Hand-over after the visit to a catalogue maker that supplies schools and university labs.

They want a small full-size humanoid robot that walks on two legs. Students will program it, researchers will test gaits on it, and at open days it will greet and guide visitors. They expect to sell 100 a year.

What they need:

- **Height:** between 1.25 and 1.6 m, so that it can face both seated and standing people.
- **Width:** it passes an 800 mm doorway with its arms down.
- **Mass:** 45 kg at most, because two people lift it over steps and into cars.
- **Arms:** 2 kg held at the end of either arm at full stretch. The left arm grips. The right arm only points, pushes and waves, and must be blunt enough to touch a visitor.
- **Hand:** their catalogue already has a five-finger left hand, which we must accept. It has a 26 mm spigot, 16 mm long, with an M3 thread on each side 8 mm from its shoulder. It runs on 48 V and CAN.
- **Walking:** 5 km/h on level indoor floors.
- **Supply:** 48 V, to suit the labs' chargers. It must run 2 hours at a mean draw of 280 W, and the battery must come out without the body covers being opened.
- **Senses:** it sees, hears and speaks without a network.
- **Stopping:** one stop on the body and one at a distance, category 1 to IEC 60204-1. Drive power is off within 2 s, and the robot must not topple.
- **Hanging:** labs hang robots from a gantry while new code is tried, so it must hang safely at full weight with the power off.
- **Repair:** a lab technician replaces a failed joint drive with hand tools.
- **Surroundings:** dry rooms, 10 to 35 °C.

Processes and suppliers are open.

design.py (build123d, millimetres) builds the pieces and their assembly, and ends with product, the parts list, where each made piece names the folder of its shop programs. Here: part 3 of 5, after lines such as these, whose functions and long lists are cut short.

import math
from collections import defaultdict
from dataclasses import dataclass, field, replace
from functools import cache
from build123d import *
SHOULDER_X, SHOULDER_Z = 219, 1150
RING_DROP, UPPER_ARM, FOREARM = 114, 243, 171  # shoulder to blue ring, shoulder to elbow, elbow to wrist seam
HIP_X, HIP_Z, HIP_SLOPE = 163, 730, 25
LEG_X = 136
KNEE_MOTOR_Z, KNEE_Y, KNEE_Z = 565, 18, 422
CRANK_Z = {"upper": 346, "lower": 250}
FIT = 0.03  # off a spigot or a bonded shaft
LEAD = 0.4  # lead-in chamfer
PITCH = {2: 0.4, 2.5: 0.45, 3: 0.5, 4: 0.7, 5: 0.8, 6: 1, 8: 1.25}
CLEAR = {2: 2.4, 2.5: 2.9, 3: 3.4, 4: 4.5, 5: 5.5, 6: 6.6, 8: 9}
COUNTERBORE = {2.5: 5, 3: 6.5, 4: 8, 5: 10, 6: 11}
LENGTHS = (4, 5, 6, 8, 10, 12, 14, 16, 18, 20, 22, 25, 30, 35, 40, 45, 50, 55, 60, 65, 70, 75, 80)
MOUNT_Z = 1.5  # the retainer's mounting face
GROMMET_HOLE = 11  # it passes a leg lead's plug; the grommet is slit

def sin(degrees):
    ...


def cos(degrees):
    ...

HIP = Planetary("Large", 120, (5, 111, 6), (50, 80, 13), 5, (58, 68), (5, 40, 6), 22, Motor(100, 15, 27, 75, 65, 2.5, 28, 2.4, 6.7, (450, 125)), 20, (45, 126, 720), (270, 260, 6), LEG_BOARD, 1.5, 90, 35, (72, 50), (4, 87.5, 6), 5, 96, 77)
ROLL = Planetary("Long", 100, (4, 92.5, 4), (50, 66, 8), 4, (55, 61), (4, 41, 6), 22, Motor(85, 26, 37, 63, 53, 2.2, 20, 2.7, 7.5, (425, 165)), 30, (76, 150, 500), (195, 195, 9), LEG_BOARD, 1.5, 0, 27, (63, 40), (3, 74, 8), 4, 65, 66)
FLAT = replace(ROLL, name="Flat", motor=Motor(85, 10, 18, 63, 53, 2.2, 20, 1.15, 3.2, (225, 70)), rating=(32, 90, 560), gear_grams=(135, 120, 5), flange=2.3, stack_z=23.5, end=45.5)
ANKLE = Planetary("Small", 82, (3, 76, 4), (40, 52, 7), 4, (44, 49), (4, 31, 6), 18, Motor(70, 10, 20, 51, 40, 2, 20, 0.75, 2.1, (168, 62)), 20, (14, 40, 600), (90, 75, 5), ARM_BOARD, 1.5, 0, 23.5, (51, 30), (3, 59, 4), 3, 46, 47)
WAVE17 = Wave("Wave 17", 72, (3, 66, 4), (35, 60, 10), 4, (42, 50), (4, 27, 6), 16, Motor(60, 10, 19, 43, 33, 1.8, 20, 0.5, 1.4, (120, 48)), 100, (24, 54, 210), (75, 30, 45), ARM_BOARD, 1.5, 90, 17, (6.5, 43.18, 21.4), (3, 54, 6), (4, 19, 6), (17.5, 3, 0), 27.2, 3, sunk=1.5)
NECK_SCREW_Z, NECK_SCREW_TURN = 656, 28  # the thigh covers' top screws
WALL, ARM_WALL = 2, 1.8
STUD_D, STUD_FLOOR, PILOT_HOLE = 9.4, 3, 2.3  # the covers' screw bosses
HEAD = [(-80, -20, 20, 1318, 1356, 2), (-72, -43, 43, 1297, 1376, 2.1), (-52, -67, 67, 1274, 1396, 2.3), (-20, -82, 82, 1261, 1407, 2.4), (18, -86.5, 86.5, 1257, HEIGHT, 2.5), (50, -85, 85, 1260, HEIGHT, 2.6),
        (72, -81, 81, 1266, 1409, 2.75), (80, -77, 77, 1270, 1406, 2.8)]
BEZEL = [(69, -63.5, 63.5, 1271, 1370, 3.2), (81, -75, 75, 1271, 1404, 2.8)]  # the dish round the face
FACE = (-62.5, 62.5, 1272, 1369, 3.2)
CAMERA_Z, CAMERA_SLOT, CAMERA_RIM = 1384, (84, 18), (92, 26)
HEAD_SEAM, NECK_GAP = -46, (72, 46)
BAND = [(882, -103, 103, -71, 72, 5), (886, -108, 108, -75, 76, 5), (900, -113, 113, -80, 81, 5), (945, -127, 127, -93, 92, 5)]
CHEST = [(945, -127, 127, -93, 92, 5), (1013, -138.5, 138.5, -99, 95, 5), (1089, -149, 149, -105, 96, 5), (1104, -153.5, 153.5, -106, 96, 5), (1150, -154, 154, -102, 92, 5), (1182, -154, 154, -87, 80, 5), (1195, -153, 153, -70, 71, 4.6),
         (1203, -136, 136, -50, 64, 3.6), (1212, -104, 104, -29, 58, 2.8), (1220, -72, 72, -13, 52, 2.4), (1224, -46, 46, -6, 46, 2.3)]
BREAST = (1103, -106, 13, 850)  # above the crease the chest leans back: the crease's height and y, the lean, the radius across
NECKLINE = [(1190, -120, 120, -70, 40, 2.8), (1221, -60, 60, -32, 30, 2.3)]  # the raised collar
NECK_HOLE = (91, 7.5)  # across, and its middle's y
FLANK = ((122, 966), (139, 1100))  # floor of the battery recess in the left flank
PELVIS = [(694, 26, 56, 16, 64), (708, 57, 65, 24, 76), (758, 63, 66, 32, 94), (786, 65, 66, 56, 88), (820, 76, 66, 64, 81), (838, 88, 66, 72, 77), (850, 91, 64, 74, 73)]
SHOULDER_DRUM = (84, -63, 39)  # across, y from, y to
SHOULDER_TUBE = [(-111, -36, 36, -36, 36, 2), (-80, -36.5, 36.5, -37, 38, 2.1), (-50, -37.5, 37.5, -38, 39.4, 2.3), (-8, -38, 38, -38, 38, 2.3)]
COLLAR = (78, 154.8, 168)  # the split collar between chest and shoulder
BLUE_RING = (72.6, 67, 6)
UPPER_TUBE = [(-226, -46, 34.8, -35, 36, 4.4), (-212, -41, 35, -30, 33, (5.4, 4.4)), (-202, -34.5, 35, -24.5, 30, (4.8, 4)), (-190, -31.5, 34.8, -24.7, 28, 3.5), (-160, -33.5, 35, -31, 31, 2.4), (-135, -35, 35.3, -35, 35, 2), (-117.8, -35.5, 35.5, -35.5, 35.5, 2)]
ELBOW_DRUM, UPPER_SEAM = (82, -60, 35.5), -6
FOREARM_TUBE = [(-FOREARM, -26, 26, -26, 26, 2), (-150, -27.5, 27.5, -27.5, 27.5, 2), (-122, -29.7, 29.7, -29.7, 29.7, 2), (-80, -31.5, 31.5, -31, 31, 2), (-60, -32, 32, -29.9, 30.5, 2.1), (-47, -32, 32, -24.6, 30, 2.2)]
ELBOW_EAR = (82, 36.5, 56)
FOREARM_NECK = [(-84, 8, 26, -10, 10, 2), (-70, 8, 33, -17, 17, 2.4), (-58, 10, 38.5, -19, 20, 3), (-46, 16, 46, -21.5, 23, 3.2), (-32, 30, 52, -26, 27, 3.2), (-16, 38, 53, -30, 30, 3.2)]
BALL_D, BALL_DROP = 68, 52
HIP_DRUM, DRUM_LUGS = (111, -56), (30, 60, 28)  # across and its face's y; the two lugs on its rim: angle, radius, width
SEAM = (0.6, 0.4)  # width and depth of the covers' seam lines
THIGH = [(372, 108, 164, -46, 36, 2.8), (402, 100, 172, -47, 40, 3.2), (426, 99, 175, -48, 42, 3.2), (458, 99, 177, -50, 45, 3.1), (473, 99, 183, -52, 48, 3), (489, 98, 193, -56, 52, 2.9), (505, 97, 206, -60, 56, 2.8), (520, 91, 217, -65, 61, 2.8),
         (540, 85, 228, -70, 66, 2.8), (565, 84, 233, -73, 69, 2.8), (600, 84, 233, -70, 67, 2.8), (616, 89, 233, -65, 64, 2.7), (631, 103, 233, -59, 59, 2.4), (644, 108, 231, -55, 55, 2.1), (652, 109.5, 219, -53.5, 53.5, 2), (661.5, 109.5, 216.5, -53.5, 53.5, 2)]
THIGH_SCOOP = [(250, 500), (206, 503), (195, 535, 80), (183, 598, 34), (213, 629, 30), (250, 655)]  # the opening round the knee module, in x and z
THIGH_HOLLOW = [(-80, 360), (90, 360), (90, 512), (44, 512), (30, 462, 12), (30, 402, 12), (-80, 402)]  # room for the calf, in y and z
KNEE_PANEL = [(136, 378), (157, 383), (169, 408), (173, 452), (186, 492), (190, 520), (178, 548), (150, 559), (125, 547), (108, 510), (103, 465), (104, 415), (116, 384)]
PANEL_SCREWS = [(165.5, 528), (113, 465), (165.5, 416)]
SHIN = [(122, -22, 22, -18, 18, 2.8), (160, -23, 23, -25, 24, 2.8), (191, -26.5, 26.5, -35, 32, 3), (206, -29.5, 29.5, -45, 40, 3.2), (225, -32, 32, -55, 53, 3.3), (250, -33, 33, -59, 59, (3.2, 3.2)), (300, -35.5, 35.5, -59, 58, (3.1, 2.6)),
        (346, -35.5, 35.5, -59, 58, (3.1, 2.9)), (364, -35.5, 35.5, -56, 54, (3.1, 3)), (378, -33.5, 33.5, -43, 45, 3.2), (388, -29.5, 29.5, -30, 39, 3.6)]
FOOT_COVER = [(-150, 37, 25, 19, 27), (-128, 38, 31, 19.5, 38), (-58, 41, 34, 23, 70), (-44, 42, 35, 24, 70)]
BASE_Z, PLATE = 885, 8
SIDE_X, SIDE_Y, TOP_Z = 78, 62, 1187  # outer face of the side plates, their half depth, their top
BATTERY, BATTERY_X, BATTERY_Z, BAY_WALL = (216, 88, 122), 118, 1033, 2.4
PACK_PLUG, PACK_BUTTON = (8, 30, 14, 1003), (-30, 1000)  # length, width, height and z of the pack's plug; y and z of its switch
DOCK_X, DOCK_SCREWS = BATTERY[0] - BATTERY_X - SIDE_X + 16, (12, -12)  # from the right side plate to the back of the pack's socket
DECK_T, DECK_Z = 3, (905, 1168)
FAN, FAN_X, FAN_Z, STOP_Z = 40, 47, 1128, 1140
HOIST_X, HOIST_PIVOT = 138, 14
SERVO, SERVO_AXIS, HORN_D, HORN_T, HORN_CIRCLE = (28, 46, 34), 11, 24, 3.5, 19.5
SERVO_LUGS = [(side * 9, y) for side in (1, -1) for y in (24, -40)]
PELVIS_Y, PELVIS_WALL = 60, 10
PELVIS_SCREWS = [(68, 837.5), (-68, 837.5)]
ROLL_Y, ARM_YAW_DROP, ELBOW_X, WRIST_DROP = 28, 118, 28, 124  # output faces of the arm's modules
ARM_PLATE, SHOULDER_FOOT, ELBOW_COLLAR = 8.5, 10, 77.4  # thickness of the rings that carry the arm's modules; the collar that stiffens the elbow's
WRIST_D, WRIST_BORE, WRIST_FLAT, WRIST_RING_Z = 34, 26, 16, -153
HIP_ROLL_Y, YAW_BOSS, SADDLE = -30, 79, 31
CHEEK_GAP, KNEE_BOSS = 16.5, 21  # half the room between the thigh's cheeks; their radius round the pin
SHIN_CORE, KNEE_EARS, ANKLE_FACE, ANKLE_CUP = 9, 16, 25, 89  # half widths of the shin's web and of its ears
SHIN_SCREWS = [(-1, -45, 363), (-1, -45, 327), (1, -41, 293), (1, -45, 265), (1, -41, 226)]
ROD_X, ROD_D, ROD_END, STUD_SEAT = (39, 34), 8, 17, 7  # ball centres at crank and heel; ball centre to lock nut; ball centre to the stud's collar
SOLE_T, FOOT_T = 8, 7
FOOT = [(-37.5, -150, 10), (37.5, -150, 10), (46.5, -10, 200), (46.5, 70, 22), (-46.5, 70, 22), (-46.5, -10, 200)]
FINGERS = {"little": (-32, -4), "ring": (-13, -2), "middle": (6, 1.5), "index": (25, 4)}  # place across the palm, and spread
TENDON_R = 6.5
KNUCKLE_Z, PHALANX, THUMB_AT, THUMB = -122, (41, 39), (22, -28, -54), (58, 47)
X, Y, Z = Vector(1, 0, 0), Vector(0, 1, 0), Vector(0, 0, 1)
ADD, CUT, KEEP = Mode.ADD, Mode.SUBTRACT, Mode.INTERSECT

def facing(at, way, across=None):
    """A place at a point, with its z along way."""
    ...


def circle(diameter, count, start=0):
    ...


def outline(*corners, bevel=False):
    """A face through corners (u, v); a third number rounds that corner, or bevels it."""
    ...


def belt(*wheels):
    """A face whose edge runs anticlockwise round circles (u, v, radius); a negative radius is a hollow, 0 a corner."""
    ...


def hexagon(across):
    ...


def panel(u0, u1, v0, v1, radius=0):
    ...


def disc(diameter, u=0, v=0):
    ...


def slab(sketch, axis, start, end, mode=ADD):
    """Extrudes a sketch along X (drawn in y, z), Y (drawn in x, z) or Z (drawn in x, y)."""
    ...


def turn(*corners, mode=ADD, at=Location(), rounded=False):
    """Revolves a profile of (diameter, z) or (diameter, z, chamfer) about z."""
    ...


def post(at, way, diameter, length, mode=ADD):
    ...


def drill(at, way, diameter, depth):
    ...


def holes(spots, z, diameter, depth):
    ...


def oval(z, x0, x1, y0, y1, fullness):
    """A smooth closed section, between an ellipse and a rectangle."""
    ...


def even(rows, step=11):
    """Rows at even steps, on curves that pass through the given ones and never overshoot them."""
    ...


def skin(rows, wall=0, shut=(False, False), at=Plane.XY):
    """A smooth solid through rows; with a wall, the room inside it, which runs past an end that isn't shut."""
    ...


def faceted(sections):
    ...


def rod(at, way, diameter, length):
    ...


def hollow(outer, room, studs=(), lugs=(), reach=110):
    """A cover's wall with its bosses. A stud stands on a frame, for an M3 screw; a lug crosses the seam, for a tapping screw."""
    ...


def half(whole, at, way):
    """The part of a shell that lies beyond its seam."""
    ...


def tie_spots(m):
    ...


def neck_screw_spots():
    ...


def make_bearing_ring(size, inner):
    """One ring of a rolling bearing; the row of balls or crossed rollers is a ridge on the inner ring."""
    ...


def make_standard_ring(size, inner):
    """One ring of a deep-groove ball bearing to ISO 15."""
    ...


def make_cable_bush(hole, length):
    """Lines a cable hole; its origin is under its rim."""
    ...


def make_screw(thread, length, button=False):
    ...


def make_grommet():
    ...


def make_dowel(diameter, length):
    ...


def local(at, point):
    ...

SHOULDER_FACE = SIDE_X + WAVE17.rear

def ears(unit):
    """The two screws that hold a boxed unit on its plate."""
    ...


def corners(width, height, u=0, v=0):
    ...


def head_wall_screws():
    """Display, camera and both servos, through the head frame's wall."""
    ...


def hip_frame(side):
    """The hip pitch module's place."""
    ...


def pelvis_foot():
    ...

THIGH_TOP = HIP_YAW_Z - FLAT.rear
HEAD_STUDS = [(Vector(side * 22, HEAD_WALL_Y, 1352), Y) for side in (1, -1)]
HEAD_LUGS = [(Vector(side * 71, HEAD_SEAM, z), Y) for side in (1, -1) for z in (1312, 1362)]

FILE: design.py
BACK_STUDS = [(Vector(side * 68, SIDE_Y + DECK_T, z), Y, 4.5) for side in (1, -1) for z in (1034, 1098)]
CHEST_LUGS = [(Vector(side * x, 0, z), Y) for side in (1, -1) for x, z in ((116, 955), (62, 1203))]
BAND_STUDS = [(Vector(side * 56, y, BASE_Z), -Z) for side in (1, -1) for y in (-53, 53)]
SHOULDER_STUDS = [(Vector(side * 31.5, ROLL_Y - MOUNT_Z + ARM_PLATE, 0), Y, 1.8) for side in (1, -1)]
SHOULDER_LUGS = [(Vector(side * 25, 0, -38.6), Y) for side in (1, -1)]
UPPER_STUDS = [(Vector(27, 0, z), X) for z in (-142, -178)]
UPPER_LUGS = [(Vector(UPPER_SEAM, side * y, z), -X) for side in (1, -1) for y, z in ((23, -138), (19, -196))]
EAR_STUDS = [(Vector(45, *spot), X) for spot in circle(47, 4, 45)]
WRIST_STUDS = [(Vector(*spot, WRIST_RING_Z), Vector(spot).normalized(), 1.5) for spot in circle(49, 5, -90)]
SHIN_STUDS = [(Vector(side * SHIN_CORE, y, z), X * side) for side, y, z in SHIN_SCREWS]
CALF_STUDS = [(Vector(0, 30, 298), Y), (Vector(0, 14, 135), Y)]
HIP_GROMMET = (-ROLL.socket_y, -ROLL.mouth_x, 18.5)  # in the hip's lid, over the mouth that feeds the leg
THIGH_GROMMET = Vector(128, 63, 606)
THIGH_STUDS = [(Vector(LEG_X + CHEEK_GAP + PLATE / 2, -30, 470), -Y), (Vector(LEG_X + CHEEK_GAP + PLATE / 2, 0, 0) + Vector(0, 61, KNEE_MOTOR_Z + 14), Y)]


def neck_studs():
    return [(Vector(HIP_X + at.Y, at.X, NECK_SCREW_Z), -Vector(way.Y, way.X), 1.5) for at, way in neck_screw_spots()]


def stadium(size, z):
    return panel(-size[0] / 2, size[0] / 2, z - size[1] / 2, z + size[1] / 2, size[1] / 2)


@cache
def head_shell():
    floor = -BEZEL[0][0]
    with BuildPart() as outer:
        add(skin(HEAD, at=Plane.XZ))
        add(Solid.make_loft([Plane.XZ * oval(*row) for row in BEZEL]), mode=CUT)
        slab(stadium(CAMERA_RIM, CAMERA_Z), Y, floor + 1, floor - 10)
    with BuildPart() as part:
        hollow(outer.part, skin(HEAD, WALL, (True, False), Plane.XZ).split(Plane.XZ.offset(-floor - WALL), Keep.BOTTOM), HEAD_STUDS, HEAD_LUGS, 125)
        slab(panel(-53, 53, 1282, 1359, 12), Y, floor - 1, floor + WALL + 1, CUT)  # the display looks through the face lens
        slab(stadium(CAMERA_SLOT, CAMERA_Z), Y, floor - 11, floor - 8, CUT)
        slab(stadium((CAMERA_SLOT[0] - 5, CAMERA_SLOT[1] - 5), CAMERA_Z), Y, floor - 9, floor + WALL + 1, CUT)
        slab(outline((-NECK_GAP[0] / 2, HEAD_SEAM + 6, 10), (NECK_GAP[0] / 2, HEAD_SEAM + 6, 10), (NECK_GAP[0] / 2, NECK_GAP[1], 18), (-NECK_GAP[0] / 2, NECK_GAP[1], 18)), Z, 1250, 1280, CUT)
        slab(panel(-34, 34, HEAD_SEAM, -30), Z, 1250, 1280, CUT)
        with Locations(*[facing((0, y, z), X) for y in (-22, -14, -6) for z in (1326, 1334, 1342)]):  # ports for the microphones
            Cylinder(1.25, 200, mode=CUT)
    return part.part


def make_head_shell(way):
    return half(head_shell(), (0, HEAD_SEAM, 0), way)


def make_face_lens():
    with BuildPart() as part:
        extrude(Face(oval(0, *FACE)), amount=2, dir=Z)
    return part.part


def make_camera_window():
    with BuildPart() as part:
        slab(stadium((CAMERA_SLOT[0] - 0.5, CAMERA_SLOT[1] - 0.5), 0), Z, 0, 2)
    return part.part


def flank_x(z):
    (x0, z0), (x1, z1) = FLANK
    return x0 + (x1 - x0) * (z - z0) / (z1 - z0)


def flank_recess(grow=0):
    (x0, z0), (x1, z1) = FLANK
    with BuildPart() as part:
        slab(outline((x0 - grow, z0 - grow), (180, z0 - grow), (180, z1 + grow), (x1 - grow, z1 + grow)), Y, -130, 130)
    return part.part


def chest_body(wall):
    z, y, lean, radius = BREAST
    up, inward = Vector(0, sin(lean), cos(lean)), Vector(0, cos(lean), -sin(lean))
    with BuildPart() as part:
        add(skin(CHEST, wall))
        post(Vector(0, y, z) + inward * radius - up * 300, up, 2 * (radius - wall), 600, KEEP)
        add(skin(NECKLINE, wall, (False, bool(wall))))
        add(flank_recess(wall), mode=CUT)
    return part.part


def fan_ducts():
    """They lead each fan's air to its outlets, so that it is not blown round inside."""
    with BuildPart() as part:
        for side in (1, -1):
            slab(Pos(side * FAN_X, FAN_Z) * (panel(-20, 20, -19.5, 19.5, 4) - panel(-18.2, 18.2, -17.7, 17.7, 2.2)), Y, SIDE_Y + DECK_T + 12.2, 110)
    return part.part.solids()


@cache
def torso_shell():
    with BuildPart() as part:
        hollow(chest_body(0), chest_body(WALL).cut(*fan_ducts()), BACK_STUDS, CHEST_LUGS)
        drill((0, NECK_HOLE[1], 1200), Z, NECK_HOLE[0], 40)
        slab(panel(-61, 61, FLANK[0][1] + 3, FLANK[1][1] - 3, 5), X, 110, 170, CUT)  # the battery's door
        drill((0, 70, STOP_Z), Y, 46, 40)  # stop button
        for side in (1, -1):
            drill((side * 140, 0, SHOULDER_Z), X * side, WAVE17.d + 2, 30)
            slab(panel(side * HOIST_X - 10, side * HOIST_X + 10, -7, 7, 3), Z, 1190, 1220, CUT)
        with Locations(*[(side * FAN_X, 90, FAN_Z + 7 * k) for side in (1, -1) for k in range(-2, 3)]):  # air outlets
            Box(34, 24, 3.5, mode=CUT)
    return part.part


def make_torso_shell(way):
    return half(torso_shell(), (0, 0, 0), way)


@cache
def band():
    with BuildPart() as part:
        add(skin(BAND))
        add(skin(BAND, WALL).split(Plane.XY.offset(BASE_Z)), mode=CUT)
        drill((0, 0, 880), Z, 68, 10)
        holes([(at.X, at.Y) for at, _ in BAND_STUDS], 880, CLEAR[3], 10)
        holes(tie_spots(FLAT), BASE_Z - 1.2, 6, 1.2)  # room for the tips of the waist's tie bolts
        with Locations(*[(x, side * 67, BASE_Z) for side in (1, -1) for x in (-48, -24, 0, 24, 48)]):  # air inlets and the speaker's way out
            Box(18, 3.5, 10, mode=CUT)
    return part.part


def make_band(way):
    return half(band(), (0, 0, 0), way)


def pelvis_studs(way):
    return [(Vector(x, way.Y * PELVIS_Y, z), way, 11) for x, z in PELVIS_SCREWS] + ([(Vector(0, PELVIS_Y, pelvis_foot() + 4), way)] if way == Y else [])


def pelvis_body(wall):
    rows = [(z + (wall if k == 0 else 1 if wall and k == len(PELVIS) - 1 else 0), w - wall, e - wall, f - wall / 2, y - wall) for k, (z, w, e, f, y) in enumerate(PELVIS)]
    r = 7 - wall
    return Solid.make_loft([Pos(0, 0, z) * outline((w, -e, r), (w, e, r), (f, y, r), (-f, y, r), (-w, e, r), (-w, -e, r), (-f, -y, r), (f, -y, r)).outer_wire() for z, w, e, f, y in rows], ruled=True)


@cache
def pelvis_shell():
    with BuildPart() as part:
        hollow(pelvis_body(0), pelvis_body(WALL), pelvis_studs(-Y) + pelvis_studs(Y))
        for side in (1, -1):
            drill(local(hip_frame(side), (0, 0, HIP.rear + 2)), -Plane(hip_frame(side)).z_dir, HIP.d + 4, 90)
        slab(outline((-66, 852), (-50, 842, 60), (50, 842, 60), (66, 852), (66, 860), (-66, 860)), Y, -100, 100, CUT)  # the dip under the waist
    return part.part


def make_pelvis_shell(way):
    return half(pelvis_shell(), (0, 0, 0), way)


def make_shoulder_collar():
    """One half of the collar on the shoulder bracket, along x from the pitch module's output face."""
    start, end, bore = COLLAR[1] - SHOULDER_FACE, COLLAR[2] - SHOULDER_FACE, 58.2
    with BuildPart() as part:
        turn((COLLAR[0] - 4, start), (COLLAR[0], start), (COLLAR[0], end, 1.5), (bore, end), (bore, start + 3), (COLLAR[0] - 4, start + 3), at=facing((0, 0, 0), X))
        split(bisect_by=Plane.XY.offset(0.6))
        drill((12, 0, 0), Z, CLEAR[3], 40)
        drill((12, 0, bore / 2 + STUD_FLOOR), Z, 6, 20)
    return part.part


def shoulder_body(wall):
    d, front, back = SHOULDER_DRUM
    with BuildPart() as part:
        turn((0, front + wall), (d - 2 * wall, front + wall, 8 - wall), (d - 2 * wall, back - wall, 3 - wall), (0, back - wall), at=facing((0, 0, 0), Y, Z), rounded=True)
        add(skin(SHOULDER_TUBE, wall))
    return part.part


@cache
def shoulder_shell():
    with BuildPart() as part:
        hollow(shoulder_body(0), shoulder_body(ARM_WALL), SHOULDER_STUDS, SHOULDER_LUGS, 45)
        drill((0, 30, 0), Y, 49, 20)
    return part.part


def make_shoulder_shell(way):
    return half(shoulder_shell(), (0, 0, 0), way)


def make_shoulder_lid():
    """Covers the cable behind the shoulder bracket."""
    with BuildPart() as part:
        slab(belt((0, 0, 33), (-47, 14, 6), (-47, -14, 6)), Z, 0, 17)
        fillet(part.edges().group_by(Axis.Z)[-1], 3)
        slab(belt((0, 0, 31), (-47, 13, 4.5), (-47, -13, 4.5)).cut(disc(18, 0, 30), disc(18, 0, -30)), Z, 0, 15, CUT)
        for side in (1, -1):
            drill((0, side * 27, 0), Z, CLEAR[3], 17)
            drill((0, side * 27, STUD_FLOOR), Z, COUNTERBORE[3], 17)
    return part.part


def make_blue_ring():
    d, bore, high = BLUE_RING
    with BuildPart() as part:
        turn((bore, 0, 0.3), (d, 0, LEAD), (d, high, LEAD), (bore, high, 0.3))
    return part.part


def upper_arm_body(wall):
    d, inner, outer = ELBOW_DRUM
    with BuildPart() as part:
        slab(belt((0, -UPPER_ARM, d / 2 - wall), (11, 9 - UPPER_ARM, 32 - wall)), X, inner + wall, outer - wall)  # fuller behind, for the cable
        fillet(part.edges().group_by(Axis.X)[0], 11 - wall)
        add(skin(UPPER_TUBE, wall))
    return part.part


@cache
def upper_arm_shell():
    with BuildPart() as part:
        hollow(upper_arm_body(0), upper_arm_body(ARM_WALL), UPPER_STUDS, UPPER_LUGS, 45)
        drill((20, 0, -UPPER_ARM), X, WAVE17.d + 1, 20)
        slab(panel(-40, UPPER_SEAM, -40, 40) - disc(70.4 - 2 * SEAM[1]), Z, -128, -128 + SEAM[0], CUT)  # the line along the cover's top
    return part.part


def make_upper_arm_shell(way):
    return half(upper_arm_shell(), (UPPER_SEAM, 0, 0), way)


def forearm_body(wall):
    d, start, end = ELBOW_EAR
    with BuildPart() as part:
        turn((0, start - wall), (d - 2 * wall, start - wall), (d - 2 * wall, end - 6 - wall, 7 - wall), (0.4 * d, end - wall, 60), (0, end - wall), at=facing((0, 0, 0), X, Z), rounded=True)
        add(skin(FOREARM_NECK, wall))
        add(skin(FOREARM_TUBE, wall, (False, bool(wall))))
    return part.part


@cache
def forearm_shell():
    with BuildPart() as part:
        hollow(forearm_body(0), forearm_body(ARM_WALL), EAR_STUDS + WRIST_STUDS, reach=14)
        drill((ELBOW_EAR[1] + 0.01, 0, 0), -X, 92, 80)  # room for the elbow's drum
        slab(panel(-45, 45, -22, 45) - disc(ELBOW_EAR[0] - 2 * SEAM[1]), X, 41, 41 + SEAM[0], CUT)  # the line round the ear
    return part.part


def make_forearm_shell(way):
    return half(forearm_shell(), (0, 0, 0), way)


def make_ball_end():
    """A hollow ball on a sleeve, with a spigot for the wrist; its origin is the wrist seam."""
    sleeve, spigot = 2 * FOREARM_TUBE[0][2], WRIST_BORE - 0.4
    with BuildPart() as part:
        with Locations((0, 0, -BALL_DROP)):
            Sphere(BALL_D / 2)
        turn((0, -0.9), (sleeve, -0.9, 0.6), (sleeve - 1, -BALL_DROP), (0, -BALL_DROP))
        turn((0, -1), (WRIST_D, -1), (WRIST_D, 0), (spigot, 0), (spigot, 16, 0.8), (0, 16))
        with Locations((0, 0, -BALL_DROP)):
            Sphere(BALL_D / 2 - 4, mode=CUT)
        turn((0, 16), (10, 16), (10, -5), (sleeve - 10, -5), (sleeve - 10, -BALL_DROP), (0, -BALL_DROP), mode=CUT)
        drill((0, -20, 8), Y, PILOT_HOLE, 40)
    return part.part

def make_hip_cover():
    """The drum's front, along z from the yaw bracket's cheek."""
    d, deep = HIP_DRUM[0], -HIP_DRUM[1] + HIP_ROLL_Y - 12
    with BuildPart() as part:
        turn((d - 2 * WALL, 0), (d, 0), (d, deep, 5), (33, deep, 0.5), (33, 7), (12, 7), (12, 0), (28, 0), (28, 4), (38, 4), (38, deep - WALL), (d - 2 * WALL, deep - WALL, 2.6), rounded=True)
        holes(circle(21, 4), 0, CLEAR[2.5], 7)
        angle, radius, width = DRUM_LUGS
        for k in (0, 180):  # the roll axis's zeroing lugs
            slab(Rot(0, 0, angle + k) * outline((d / 2 - 2.5, -width / 2), (radius, 3 - width / 2, 4), (radius, width / 2 - 3, 4), (d / 2 - 2.5, width / 2)), Z, 0, 4)
    return part.part


def make_hub_cap():
    with BuildPart() as part:
        turn((0, 0), (32, 0, 0.3), (32, 5, 0.6), (11, 5, 0.5), (11, 3), (0, 3))
        holes(circle(21, 4), 0, CLEAR[2.5], 5)
        holes(circle(21, 4), 2.4, COUNTERBORE[2.5], 5)
    return part.part


def make_hip_lid():
    """Covers the roll module's sockets and lets the leg's cable out."""
    with BuildPart() as part:
        slab(belt((0, 0, 48), (-53.5, 10, 6), (-53.5, -10, 6)), Z, 0, 19)
        fillet(part.edges().group_by(Axis.Z)[-1], 4)
        slab(belt((0, 0, 45.5), (-53, 8, 4.7), (-53, -8, 4.7)).cut(disc(20, 0, 46), disc(20, 0, -46)), Z, 0, 19 - WALL, CUT)
        drill((*HIP_GROMMET[:2], 0), Z, GROMMET_HOLE, 19)
        drill(HIP_GROMMET, Z, 17, 1)
        for side in (1, -1):
            drill((0, side * 42, 0), Z, CLEAR[3], 19)
            drill((0, side * 42, STUD_FLOOR), Z, COUNTERBORE[3], 19)
    return part.part


def thigh_face_y(x, z):
    """How far forward the thigh's skin lies at a point of the front view."""
    _, x0, x1, y0, y1, n = min(even(THIGH, 1), key=lambda row: abs(row[0] - z))
    return (y0 + y1 - (y1 - y0) * (1 - abs((2 * x - x0 - x1) / (x1 - x0)) ** n[0]) ** (1 / n[0])) / 2


def panel_seats():
    return [Vector(x, round(thigh_face_y(x, z)) + 3, z) for x, z in PANEL_SCREWS]


@cache
def thigh_shell():
    with BuildPart() as part:
        room = skin(THIGH, WALL).split(Plane.XY.offset(NECK_SCREW_Z - 10), Keep.BOTTOM)  # its neck is a collar on the yaw module
        room = room.cut(*[rod(at + Y * 8.5, -Y, 9, 30) for at in panel_seats()])
        hollow(skin(THIGH), room, THIGH_STUDS + neck_studs(), reach=24)
        slab(outline(*THIGH_SCOOP), Y, -90, 90, CUT)
        drill((170, 0, KNEE_MOTOR_Z), X, HIP.d + 3, 80)
        slab(outline(*THIGH_HOLLOW), X, 80, 240, CUT)
        drill((HIP_X, 0, THIGH_TOP), Z, FLAT.d + 0.1, 50)
        drill((80, 0, KNEE_MOTOR_Z), X, 32, 10)  # access to the crank
        drill((80, 0, 624), X, 10, 28)  # lets the warm air out
        with BuildPart(mode=CUT):  # the line under the neck's screws
            slab(panel(HIP_X - 38, HIP_X + 38, 649, 670, 5) - panel(HIP_X - 38 + SEAM[0], HIP_X + 38 - SEAM[0], 649 + SEAM[0], 680, 5 - SEAM[0]), Y, -70, 0)
            drill((HIP_X, 0, 640), Z, 107 - 2 * SEAM[1], 40)
        post(THIGH_GROMMET - Y * 3, Y, 21, 5.5)  # a flat seat for the grommet, where the cable comes in
        turn((0, -12), (17, -12), (17, -1.5), (GROMMET_HOLE, -1.5), (GROMMET_HOLE, 0), (17, 0), (17, 12), (0, 12), mode=CUT, at=facing(THIGH_GROMMET, Y))
        for at in panel_seats():
            drill(at, -Y, 9.6, 20)
            drill(at, Y, PILOT_HOLE, 9)
    return part.part


def make_thigh_shell(way):
    return half(thigh_shell(), (0, 0, 0), way)


@cache
def make_knee_panel():
    """It follows the thigh's front, and its edge leans toward a point behind the knee."""
    eye = Vector(LEG_X + 4, 45, 468)
    rays = [Vector(x, thigh_face_y(x, z) - 2, z) - eye for x, z in KNEE_PANEL]
    with BuildPart() as part:
        add(skin(THIGH, -2.6))
        add(skin(THIGH, -0.3).cut(*[rod(at, -Y, 9, 30) for at in panel_seats()]), mode=CUT)
        add(Solid.make_loft([Wire([Edge.make_spline([eye + ray * ((y - eye.Y) / ray.Y) for ray in rays], periodic=True)]) for y in (-12, -90)]), mode=KEEP)
        for at in panel_seats():
            turn((0, -1), (CLEAR[3], -1), (CLEAR[3], 2), (6.2, 2), (6.2, 20), (0, 20), mode=CUT, at=facing(at, -Y))
    return part.part


@cache
def shin_shell():
    with BuildPart() as part:
        hollow(skin(SHIN), skin(SHIN, WALL), SHIN_STUDS + CALF_STUDS, reach=31)
        for side, z in zip((-1, 1), CRANK_Z.values()):
            drill((side * 20, 0, z), X * side, 45, 20)
        slab(panel(-5, 5, 374, 400, 4), Y, -60, -20, CUT)  # the notch under the knee panel
        drill((-ANKLE_FACE, -ANKLE.ties[1] / 2 * cos(45), CRANK_Z["upper"] + ANKLE.ties[1] / 2 * sin(45)), -X, COUNTERBORE[3], 20)  # over a tie bolt's head
    return part.part


def make_shin_shell(way):
    return half(shin_shell(), (0, 0, 0), way)


def make_foot_cover():
    floor, (_, (y0, *_, z0), (y1, *_, z1), _) = SOLE_T + FOOT_T, FOOT_COVER
    body = lambda rows, wall: faceted([[(w - wall, y, floor - wall), (w - wall, y, side - wall / 2), (t - wall / 2, y, top - 1.2 * wall), (wall / 2 - t, y, top - 1.2 * wall), (wall - w, y, side - wall / 2), (wall - w, y, floor - wall)] for y, w, side, t, top in rows])
    channel = lambda wall: rod((0, y0 - 30, z0 + 9), (0, y1 - y0, z1 - z0 - 3), 2 * (21 + wall), 150)  # runs down the instep
    room = body([(FOOT_COVER[0][0] + WALL, *FOOT_COVER[0][1:]), *FOOT_COVER[1:-1], (FOOT_COVER[-1][0] + 1, *FOOT_COVER[-1][1:])], WALL)
    with BuildPart() as part:
        add(body(FOOT_COVER, 0).cut(channel(0)))
        add(room.cut(channel(WALL), *[rod((x, y, floor), Z, 9, 70) for x, y in toe_screws()]), mode=CUT)
        slab(outline(*FOOT), Z, 0, 80, KEEP)
        holes(toe_screws(), floor, PILOT_HOLE, 9)
        slab(panel(-5, 5, floor - 2, floor + 5, 1.5), Y, FOOT_COVER[0][0] - 1, FOOT_COVER[0][0] + 0.8, CUT)  # a notch to prise it off
    return part.part


def toe_screws():
    return [(0, -132), (31, -62), (-31, -62)]


# ---------------------------------------------------------------- Bought units and standard parts
def make_unit(size, fins=0):
    """A boxed unit on two ears, with its sockets along one edge; it stands on z = 0."""
    width, height, depth = size
    with BuildPart() as part:
        slab(panel(-width / 2, width / 2, -height / 2, height / 2, 3), Z, 0, depth)
        slab(panel(-width / 2 - 8.5, width / 2 + 8.5, -4, 4, 4), Z, 0, 2)
        holes(ears((size, (0, 0))), 0, CLEAR[3], 2)
        with Locations(*[(side * width / 5, -height / 2, depth / 2) for side in (1, -1)]):
            Box(width / 4, 8, min(depth / 2, 7), mode=CUT)
        if fins:
            with Locations((0, 0, depth)), GridLocations(width / (fins + 1), 0, fins, 1):
                Box(width / (fins + 1) - 1.6, height, 12, mode=CUT)
    return part.part


def plug_section(grow):
    _, width, height, _ = PACK_PLUG
    return panel(-width / 2 - grow, width / 2 + grow, -height / 2 - grow, height / 2 + grow, 2 + grow)


def make_battery_socket():
    """Its back is x = 0, and its mouth has a lead-in."""
    with BuildPart() as part:
        slab(plug_section(4), X, -15, 0)
        add(Solid.make_loft([Plane.YZ.offset(x) * plug_section(grow).outer_wire() for x, grow in ((-15, 2), (-13, 0.2), (-7.5, 0.2))], ruled=True), mode=CUT)
        for y in DOCK_SCREWS:
            drill((0, y, 0), -X, 3, 6)
    return part.part


def make_battery():
    length, deep, high = BATTERY
    with BuildPart() as part:
        slab(panel(-deep / 2, deep / 2, -high / 2, high / 2, 4), X, -length, 0)
        slab(Pos(0, PACK_PLUG[3] - BATTERY_Z) * plug_section(0), X, -length - PACK_PLUG[0], -length)
        post((0, PACK_BUTTON[0], PACK_BUTTON[1] - BATTERY_Z), X, 13, 7)
        for y in (-30, 30):
            drill((0, y, 0), -X, 4, 8)
    return part.part


def make_handle():
    with BuildPart() as part:
        slab(outline((-35, 0), (-29, 0), (-29, 9, 2), (29, 9, 2), (29, 0), (35, 0), (35, 13, 4), (-35, 13, 4)), Y, -5, 5)
        holes([(32, 0), (-32, 0)], 0, 3, 7)
    return part.part


def make_standoff(length):
    with BuildPart() as part:
        slab(hexagon(7), Z, 0, length)
        post((0, 0, 0), -Z, 4, 10)
        drill((0, 0, length), -Z, 4, 12)
    return part.part


def make_fan():
    with BuildPart() as part:
        slab(panel(-FAN / 2, FAN / 2, -FAN / 2, FAN / 2, 3), Z, 0, 10)
        drill((0, 0, 0), Z, FAN - 2, 10)
        post((0, 0, 0), Z, 18, 9)
        with Locations((0, 0, 0.75)), PolarLocations(14, 4, 45):
            Box(12, 2, 1.5)
        with Locations((0, 0, 5.5)), PolarLocations(13, 7):
            Box(10, 7, 0.8, rotation=(40, 0, 0))
        holes(corners(FAN - 8, FAN - 8), 0, CLEAR[3], 10)
    return part.part


def make_stop_button():
    """Head and collar, in front of the deck."""
    with BuildPart() as part:
        turn((0, -DECK_T - 8), (22, -DECK_T - 8), (22, 0), (29, 0), (29, 12, 1), (18, 12), (18, 22), (40, 22), (40, 36, 5), (0, 36))
    return part.part


def make_stop_contacts():
    with BuildPart() as part:
        slab(panel(-15, 15, -19, 19, 2), Z, -DECK_T - 40, -DECK_T)
        drill((0, 0, -DECK_T), -Z, 22, 8)
    return part.part


def make_hoist_point():
    """The base of a folding lifting ring; it is set square and then clamped by its centre screw."""
    with BuildPart() as part:
        slab(panel(-9, 9, -6, 6, 2), Z, 0, 5)
        for x in (-9, 5.5):
            slab(belt((0, HOIST_PIVOT, 4), (-5, 5, 0), (5, 5, 0)), X, x, x + 3.5)
        drill((-9, 0, HOIST_PIVOT), X, 4.2, 18)
        holes([(0, 0)], 0, CLEAR[6], 5)
    return part.part


def make_hoist_ring():
    """Folded back on the shoulder."""
    with BuildPart() as part:
        slab(outline((-13, -2), (13, -2), (13, 24, 12), (-13, 24, 12)) - outline((-9.2, -3), (9.2, -3), (9.2, 20, 8.5), (-9.2, 20, 8.5)), Z, -2, 2)
        for side in (1, -1):
            post((side * 5.5, 0, 0), X * side, 3.9, 4)
    return part.part


def make_servo(lugs):
    """A bus servo's case, with its output's face on z = 0: on lugs, or tapped in its end."""
    width, length, high = SERVO
    with BuildPart() as part:
        slab(panel(-width / 2, width / 2, -SERVO_AXIS, length - SERVO_AXIS, 2), Z, -high, 0)
        if lugs:
            slab(panel(-width / 2, width / 2, -28, 44, 2), Z, -2.5, 0)
            holes([(x, -y) for x, y in SERVO_LUGS], -3, CLEAR[3], 3)
        else:
            for z in (-7, 7 - high):
                drill((0, length - SERVO_AXIS, z), -Y, 3, 6)
        drill((0, 0, 0), -Z, 8.1, 12)
    return part.part


def horn_threads(lugs):
    return [(Vector(*spot, HORN_T), -Z) for spot in (circle(HORN_CIRCLE, 4, 45) if lugs else circle(HORN_CIRCLE, 2))]


def make_servo_output(lugs):
    with BuildPart() as part:
        turn((0, -12), (8, -12), (8, 0), (10, 0), (10, 0.2), (HORN_D, 0.2), (HORN_D, HORN_T), (0, HORN_T))
        for at, way in horn_threads(lugs):
            drill(at, way, 2.5, HORN_T - 0.2)
    return part.part


def make_display():
    """A colour display with its driver board, on four posts; its back is z = 0."""
    with BuildPart() as part:
        slab(panel(-55, 55, -40, 40, 16), Z, 18, 25.5)
        slab(panel(-40, 40, -30, 24, 2), Z, 9, 18)
        for x, z in head_wall_screws()[0]:
            post((x, z - 1321, 0), Z, 7, 9)
            drill((x, z - 1321, 0), Z, 3, 7)
    return part.part


def make_camera():
    with BuildPart() as part:
        slab(stadium((90, 24), 0), Z, 0, 25)
        holes([(x, 0) for x in (-30, -14, 6, 28)], 24, 9, 1)
        holes([(22.5, 0), (-22.5, 0)], 0, 3, 6)
    return part.part


def make_nut(thread, across, high, collar=0):
    with BuildPart() as part:
        slab(hexagon(across), Z, 0, high)
        if collar:  # holds the nylon ring
            turn((0, high), (across - 0.6, high), (across - 2, high + collar), (0, high + collar))
        drill((0, 0, 0), Z, thread, high + collar)
    return part.part


def make_tapping_screw():
    with BuildPart() as part:
        turn((0, -9.5), (0.6, -9.5), (2.9, -7.2), (2.9, 0), (5.5, 0), (5.5, 2.4, 0.9), (0, 2.4))
        with Locations((0, 0, 2.4)), PolarLocations(0, 2, angular_range=180):
            Box(3, 0.7, 2.4, mode=CUT)
    return part.part


def make_flanged_bush(size):
    """As fitted; the flange's seat is z = 0."""
    bore, outside, length, flange, thick = size
    with BuildPart() as part:
        turn((bore + 0.04, -thick, 0.3), (flange, -thick), (flange, 0), (outside, 0), (outside, length - thick, 0.3), (bore + 0.04, length - thick))
    return part.part


def make_rod_end(k=1):
    """The eye, round x, with its shank along z; the shank is M5 at full size."""
    with BuildPart() as part:
        turn((0, -3.25 * k), (18 * k, -3.25 * k, k), (18 * k, 3.25 * k, k), (0, 3.25 * k), at=facing((0, 0, 0), X))
        turn((0, 7 * k), (6.4 * k, 7 * k), (6.4 * k, 12 * k), (5 * k, 13 * k), (5 * k, (ROD_END + 13) * k, 0.5 * k), (0, (ROD_END + 13) * k))
        Sphere(6 * k + 0.03, mode=CUT)
    return part.part


def make_ball_stud(k=1, thread=6, length=13.5):
    collar = STUD_SEAT * k
    with BuildPart() as part:
        Sphere(6 * k)
        split(bisect_by=Plane.XY.offset(-3.8 * k))
        turn((0, 4 * k), (5.5 * k, 4 * k), (5.5 * k, collar - 1.2 * k), (9 * k, collar - 1.2 * k), (9 * k, collar), (thread, collar), (thread, collar + length, 0.1 * thread), (0, collar + length))
    return part.part


def make_hand_wrist():
    """The hand's wrist, from the seam down, with its spigot."""
    with BuildPart() as part:
        turn((0, 16), (WRIST_BORE - FIT, 16, 0.6), (WRIST_BORE - FIT, 0), (WRIST_D, 0), (WRIST_D, -0.9), (51, -0.9, 0.6), (51, -11, 1), (0, -11))
        add(skin([(-41, -35, 33, -14, 14, 3), (-33, -27, 27, -16, 16, 2.4), (-22, -22, 22, -19, 19, 2), (-10, -24, 24, -24, 24, 2)]))
        drill((0, 0, 16), -Z, 8, 14)
        for side in (1, -1):
            drill((0, side * WRIST_BORE / 2, 8), -Y * side, 3, 7)
    return part.part


def make_palm():
    x, y, z = THUMB_AT
    with BuildPart() as part:
        slab(outline((-42, KNUCKLE_Z + 7, 4), (37, KNUCKLE_Z + 7, 4), (39, -58, 10), (33, -41, 3), (-38, -41, 3)), Y, -13, 13)
        fillet(part.edges().group_by(Axis.Y)[0] + part.edges().group_by(Axis.Y)[-1], 2.5)
        slab(panel(3, 60, -75, -30, 20), Y, -14, -11, CUT)  # the thumb's hollow
        slab(outline((x - 7, -5), (x - 7, y - 7, 7), (x + 7, y - 7, 7), (x + 7, -5)), Z, -44, -41)
        post((x, y, -44), -Z, 4, 3)
        for across, spread in FINGERS.values():
            with Locations(knuckle_at(across, spread)):
                add(clevis(9))
    return part.part


def knuckle_at(across, spread):
    """A finger's frame: it bends about x and points along z."""
    return facing((across, 0, KNUCKLE_Z), (sin(spread), 0, -cos(spread)))


def clevis(reach):
    with BuildPart() as part:
        slab(outline((-6, -reach), (6, -reach), (6, 6, 6), (-6, 6, 6)), X, -7.5, 7.5)
        slab(panel(-7, 7, -6.6, 7), X, -4.2, 4.2, CUT)
        post((-5, 0, 0), X, 3, 10)
    return part.part


def make_phalanx(length, widths, tip):
    """A finger's link, from its pin along z, to a clevis or a round tip."""
    root, end = widths
    with BuildPart() as part:
        slab(outline((-6, 10), (-6, -6, 6), (6, -6, 6), (6, 10)), X, -4, 4)
        drill((-5, 0, 0), X, 3.1, 10)
        if tip:
            turn((0, 9), (root - 1, 9, 2), (root - 1.5, 0.5 * length), (root - 3, 0.5 * length + 0.5), (root - 1.5, 0.5 * length + 1.5), (end, length, end / 2 - 1), (0, length), rounded=True)
        else:
            turn((0, 9), (root, 9, 2), (root, 0.45 * length, 40), (end, length - 8, 1), (0, length - 8), rounded=True)
            with Locations((0, 0, length)):
                add(clevis(9))
            if end > 20:  # the thumb's knuckle guard
                slab(outline((-7.5, length - 10), (-end / 2, length - 10), (-end / 2, length + 7, 4), (-7.5, length + 7)), X, -7, 7)
            way = Vector(0, 2 * TENDON_R, length - 17)
            drill(Vector(0, -TENDON_R, 9) - way * 0.1, way, 2.4, 1.2 * way.length)
    return part.part


def make_thumb_swivel():
    with BuildPart() as part:
        post((0, 0, 9.7), -Z, 15, 3.1)
        with Locations(facing((0, 0, 0), -Z, Y)):
            add(clevis(9))
        drill((0, 0, 9.7), -Z, 4.1, 3.1)
    return part.part


# ---------------------------------------------------------------- Putting it together
pieces, shapes, sockets, places, bodies = {}, {}, {}, defaultdict(list), defaultdict(list)
joins, joints, couples, loops, drives, cables = [], [], [], [], [], []


def made(name, material, finish, make, *sizes):
    pieces[name], shapes[name] = {"folder": name.lower().replace(" ", "_"), "material": material, "finish": finish}, (make, sizes)
    return name


def bought(name, sold_as, make, *sizes, **facts):
    pieces[name], shapes[name] = {"bought": sold_as, **facts}, (make, sizes)
    return name


def copies(name):
    make, sizes = shapes[name]
    shape = make(*sizes)
    return [place * shape for place in places[name]]


def listed(vector):
    return [round(v, 4) + 0.0 for v in Vector(vector)]


def tapped(thread, at, way, depth):
    return {"male": False, "d": thread, "pitch": PITCH[thread], "from": listed(at), "to": listed(Vector(at) + Vector(way) * depth)}


def cable(diameter, *runs, finish="black rubber"):
    cables.append({"d": diameter, "finish": finish, "through": [point for run in runs for point in run]})


class Bench:
    """A group that is built aside, in a frame of its own."""

    def __init__(self, name, frame, body):
        self.name, self.frame, self.body, self.steps = name, frame, body, []

    def point(self, at):
        return listed((self.frame * Pos(Vector(at))).position)

    def way(self, way):
        return listed((Vector(self.point(Vector(way).normalized() * 1000)) - self.frame.position) / 1000)

    def place(self, piece, at=Location(), body=None):
        places[piece].append(self.frame * at)
        copy = f"{piece}-{len(places[piece])}"
        bodies[body or self.body].append(copy)
        return copy

    def step(self, names, way=None, travel=40):
        self.steps.append({"put": list(names), **({"from": self.way(way), "travel": travel} if way and self.steps else {})})

    def fit(self, piece, at=Location(), way=None, travel=40, body=None, join=()):
        copy = self.place(piece, at, body)
        self.step([copy], way, travel)
        joins.extend([copy, other, how] for other, how in zip(join[::2], join[1::2]))
        return copy

    def screws(self, thread, length, spots, way, button=False, body=None, at=Location(), sunk=0):
        """Screws whose heads bear at spots and face along way; all go in with thread-locker."""
        size = f"M{thread:g}x{length}"
        piece = bought(f"{'Button' if button else 'Cap'} screw {size}", f"{'ISO7380' if button else 'ISO4762'} {size}", make_screw, thread, length, button, finish="blackened steel")
        names = [self.place(piece, at * facing(spot, way), body) for spot in spots]
        self.step(names, Plane(at * facing((0, 0, 0), way)).z_dir, length + sunk + 2)
        return names

    def dowels(self, diameter, length, spots, way, holder, body=None, at=Location()):
        """Dowels that stand on spots and are pressed in against way."""
        piece = bought(f"Dowel {diameter:g}x{length}", f"ISO2338 {diameter:g}x{length}", make_dowel, diameter, length)
        names = [self.place(piece, at * facing(spot, way), body) for spot in spots]
        self.step(names, Plane(at * facing((0, 0, 0), way)).z_dir, length + 2)
        joins.extend([name, holder, "press"] for name in names)

    def studs(self, studs, body=None):
        for at, way, *floor in studs:
            floor = floor[0] if floor else STUD_FLOOR
            self.screws(3, longest(floor + (3.5 if floor < 2 else 5)), [at + way * floor], way, button=True, body=body)

    def tapping(self, spots, way, body=None):
        piece = bought("Tapping screw", "TAPPING 2.9x9.5", make_tapping_screw, finish="blackened steel")
        self.step([self.place(piece, facing(spot, way), body) for spot in spots], way, 12)

    def lugs(self, lugs):
        self.tapping([at + way * STUD_FLOOR for at, way in lugs], lugs[0][1])

    def unit(self, name, sold_as, unit, plate, grams, fins=0, finish="#26262a anodised aluminium", thick=DECK_T):
        """A boxed unit, screwed to a plate whose face is the given place."""
        way = Plane(plate).z_dir
        copy = self.fit(bought(name, sold_as, make_unit, unit[0], fins, material="aluminium", finish=finish, grams=grams), plate * Pos(*unit[1]), way, 35)
        self.screws(3, longest(2 + min(thick, 6)), [(*spot, 2) for spot in ears(unit)], Z, button=True, at=plate)
        (width, height, depth), (u, v) = unit
        sockets[name] = lambda side, shift=0: self.run(*[local(plate, (u + side * width / 5 + shift, v - height / 2 + inside, depth / 2)) for inside in (4, -3)])
        return copy

    def bearing(self, name, sold_as, size, at, way, inner_body, outer_body=None, grams=None, travel=30):
        facts = lambda share: {"material": "bearing steel", "finish": "ground steel", "grams": round(grams * share, 1)} if grams else {}
        make = make_bearing_ring if grams else make_standard_ring
        inner = self.place(bought(f"{name} inner ring", sold_as, make, size, True, **facts(0.45)), at, inner_body)
        outer = self.place(bought(f"{name} outer ring", sold_as, make, size, False, **facts(0.55)), at, outer_body)
        self.step([inner, outer], way, travel)
        return inner, outer

    def flanged(self, name, size, at, holder, grams):
        sold_as = "flanged plain bush {} x {} x {:g}, flange {}, steel-backed PTFE, 250 MPa static".format(*size)
        self.fit(bought(name, sold_as, make_flanged_bush, size, material="steel with a PTFE lining", finish="grey steel", grams=grams), at, -Plane(at).z_dir, size[2] + 2, join=(holder, "press"))

    def bush(self, hole, length, at, holder, body=None):
        piece = bought(f"Cable bush {hole}x{length:g}", f"flanged cable bush for a {hole} mm hole, {length:g} long", make_cable_bush, hole, length, material="PA6", finish="black plastic", grams=0.3)
        self.fit(piece, at, Plane(at).z_dir, length + 3, body, (holder, "glue"))

    def grommet(self, at):
        piece = bought("Grommet", f"slit rubber grommet for an {GROMMET_HOLE} mm hole, bore 7, 1.5 mm panel", make_grommet, material="rubber", finish="black rubber", grams=0.5, flexible=True)
        self.fit(piece, at, Plane(at).z_dir, 8)

    def take(self, group, way=None, travel=100):
        first = not any("put" in step for step in self.steps)
        self.steps += [{"group": group.name, "steps": group.steps}, {"put": ["@" + group.name], **({} if first else {"from": self.way(way), "travel": travel})}]

    def hinge(self, name, on, moves, at, axis, span=None, **words):
        joints.append({"name": name, "type": "hinge", "on": on, "moves": moves, "at": self.point(at), "axis": self.way(axis), **({"range": list(span)} if span else {}), **words})

    def run(self, *points, body=None):
        """Points of a cable that are fast to this group."""
        return [[body or self.body, self.point(at)] for at in points]


AL6061, AL7075, CASE_STEEL, NYLON = "aluminium 6061-T6", "aluminium 7075-T6", "case-hardening steel 16MnCr5", "PA12"
BRIGHT, DARK, WHITE, GREY = "anodised aluminium", "#2b2b2e anodised aluminium", "#ececee paint", "#b9b9bd paint"
OUTPUT_BEARINGS = {(50, 80, 13): ("crossed roller bearing RB5013", 270), (50, 66, 8): ("full-complement crossed roller bearing CRBS508V", 85), (40, 52, 7): ("four-point thin section bearing", 33),
                   (35, 60, 10): ("crossed roller bearing RB3510", 130), (25, 41, 8): ("crossed roller bearing RB2508", 50)}  # as sold, and grams


def longest(room):
    return max(length for length in LENGTHS if length <= room + 1e-6)
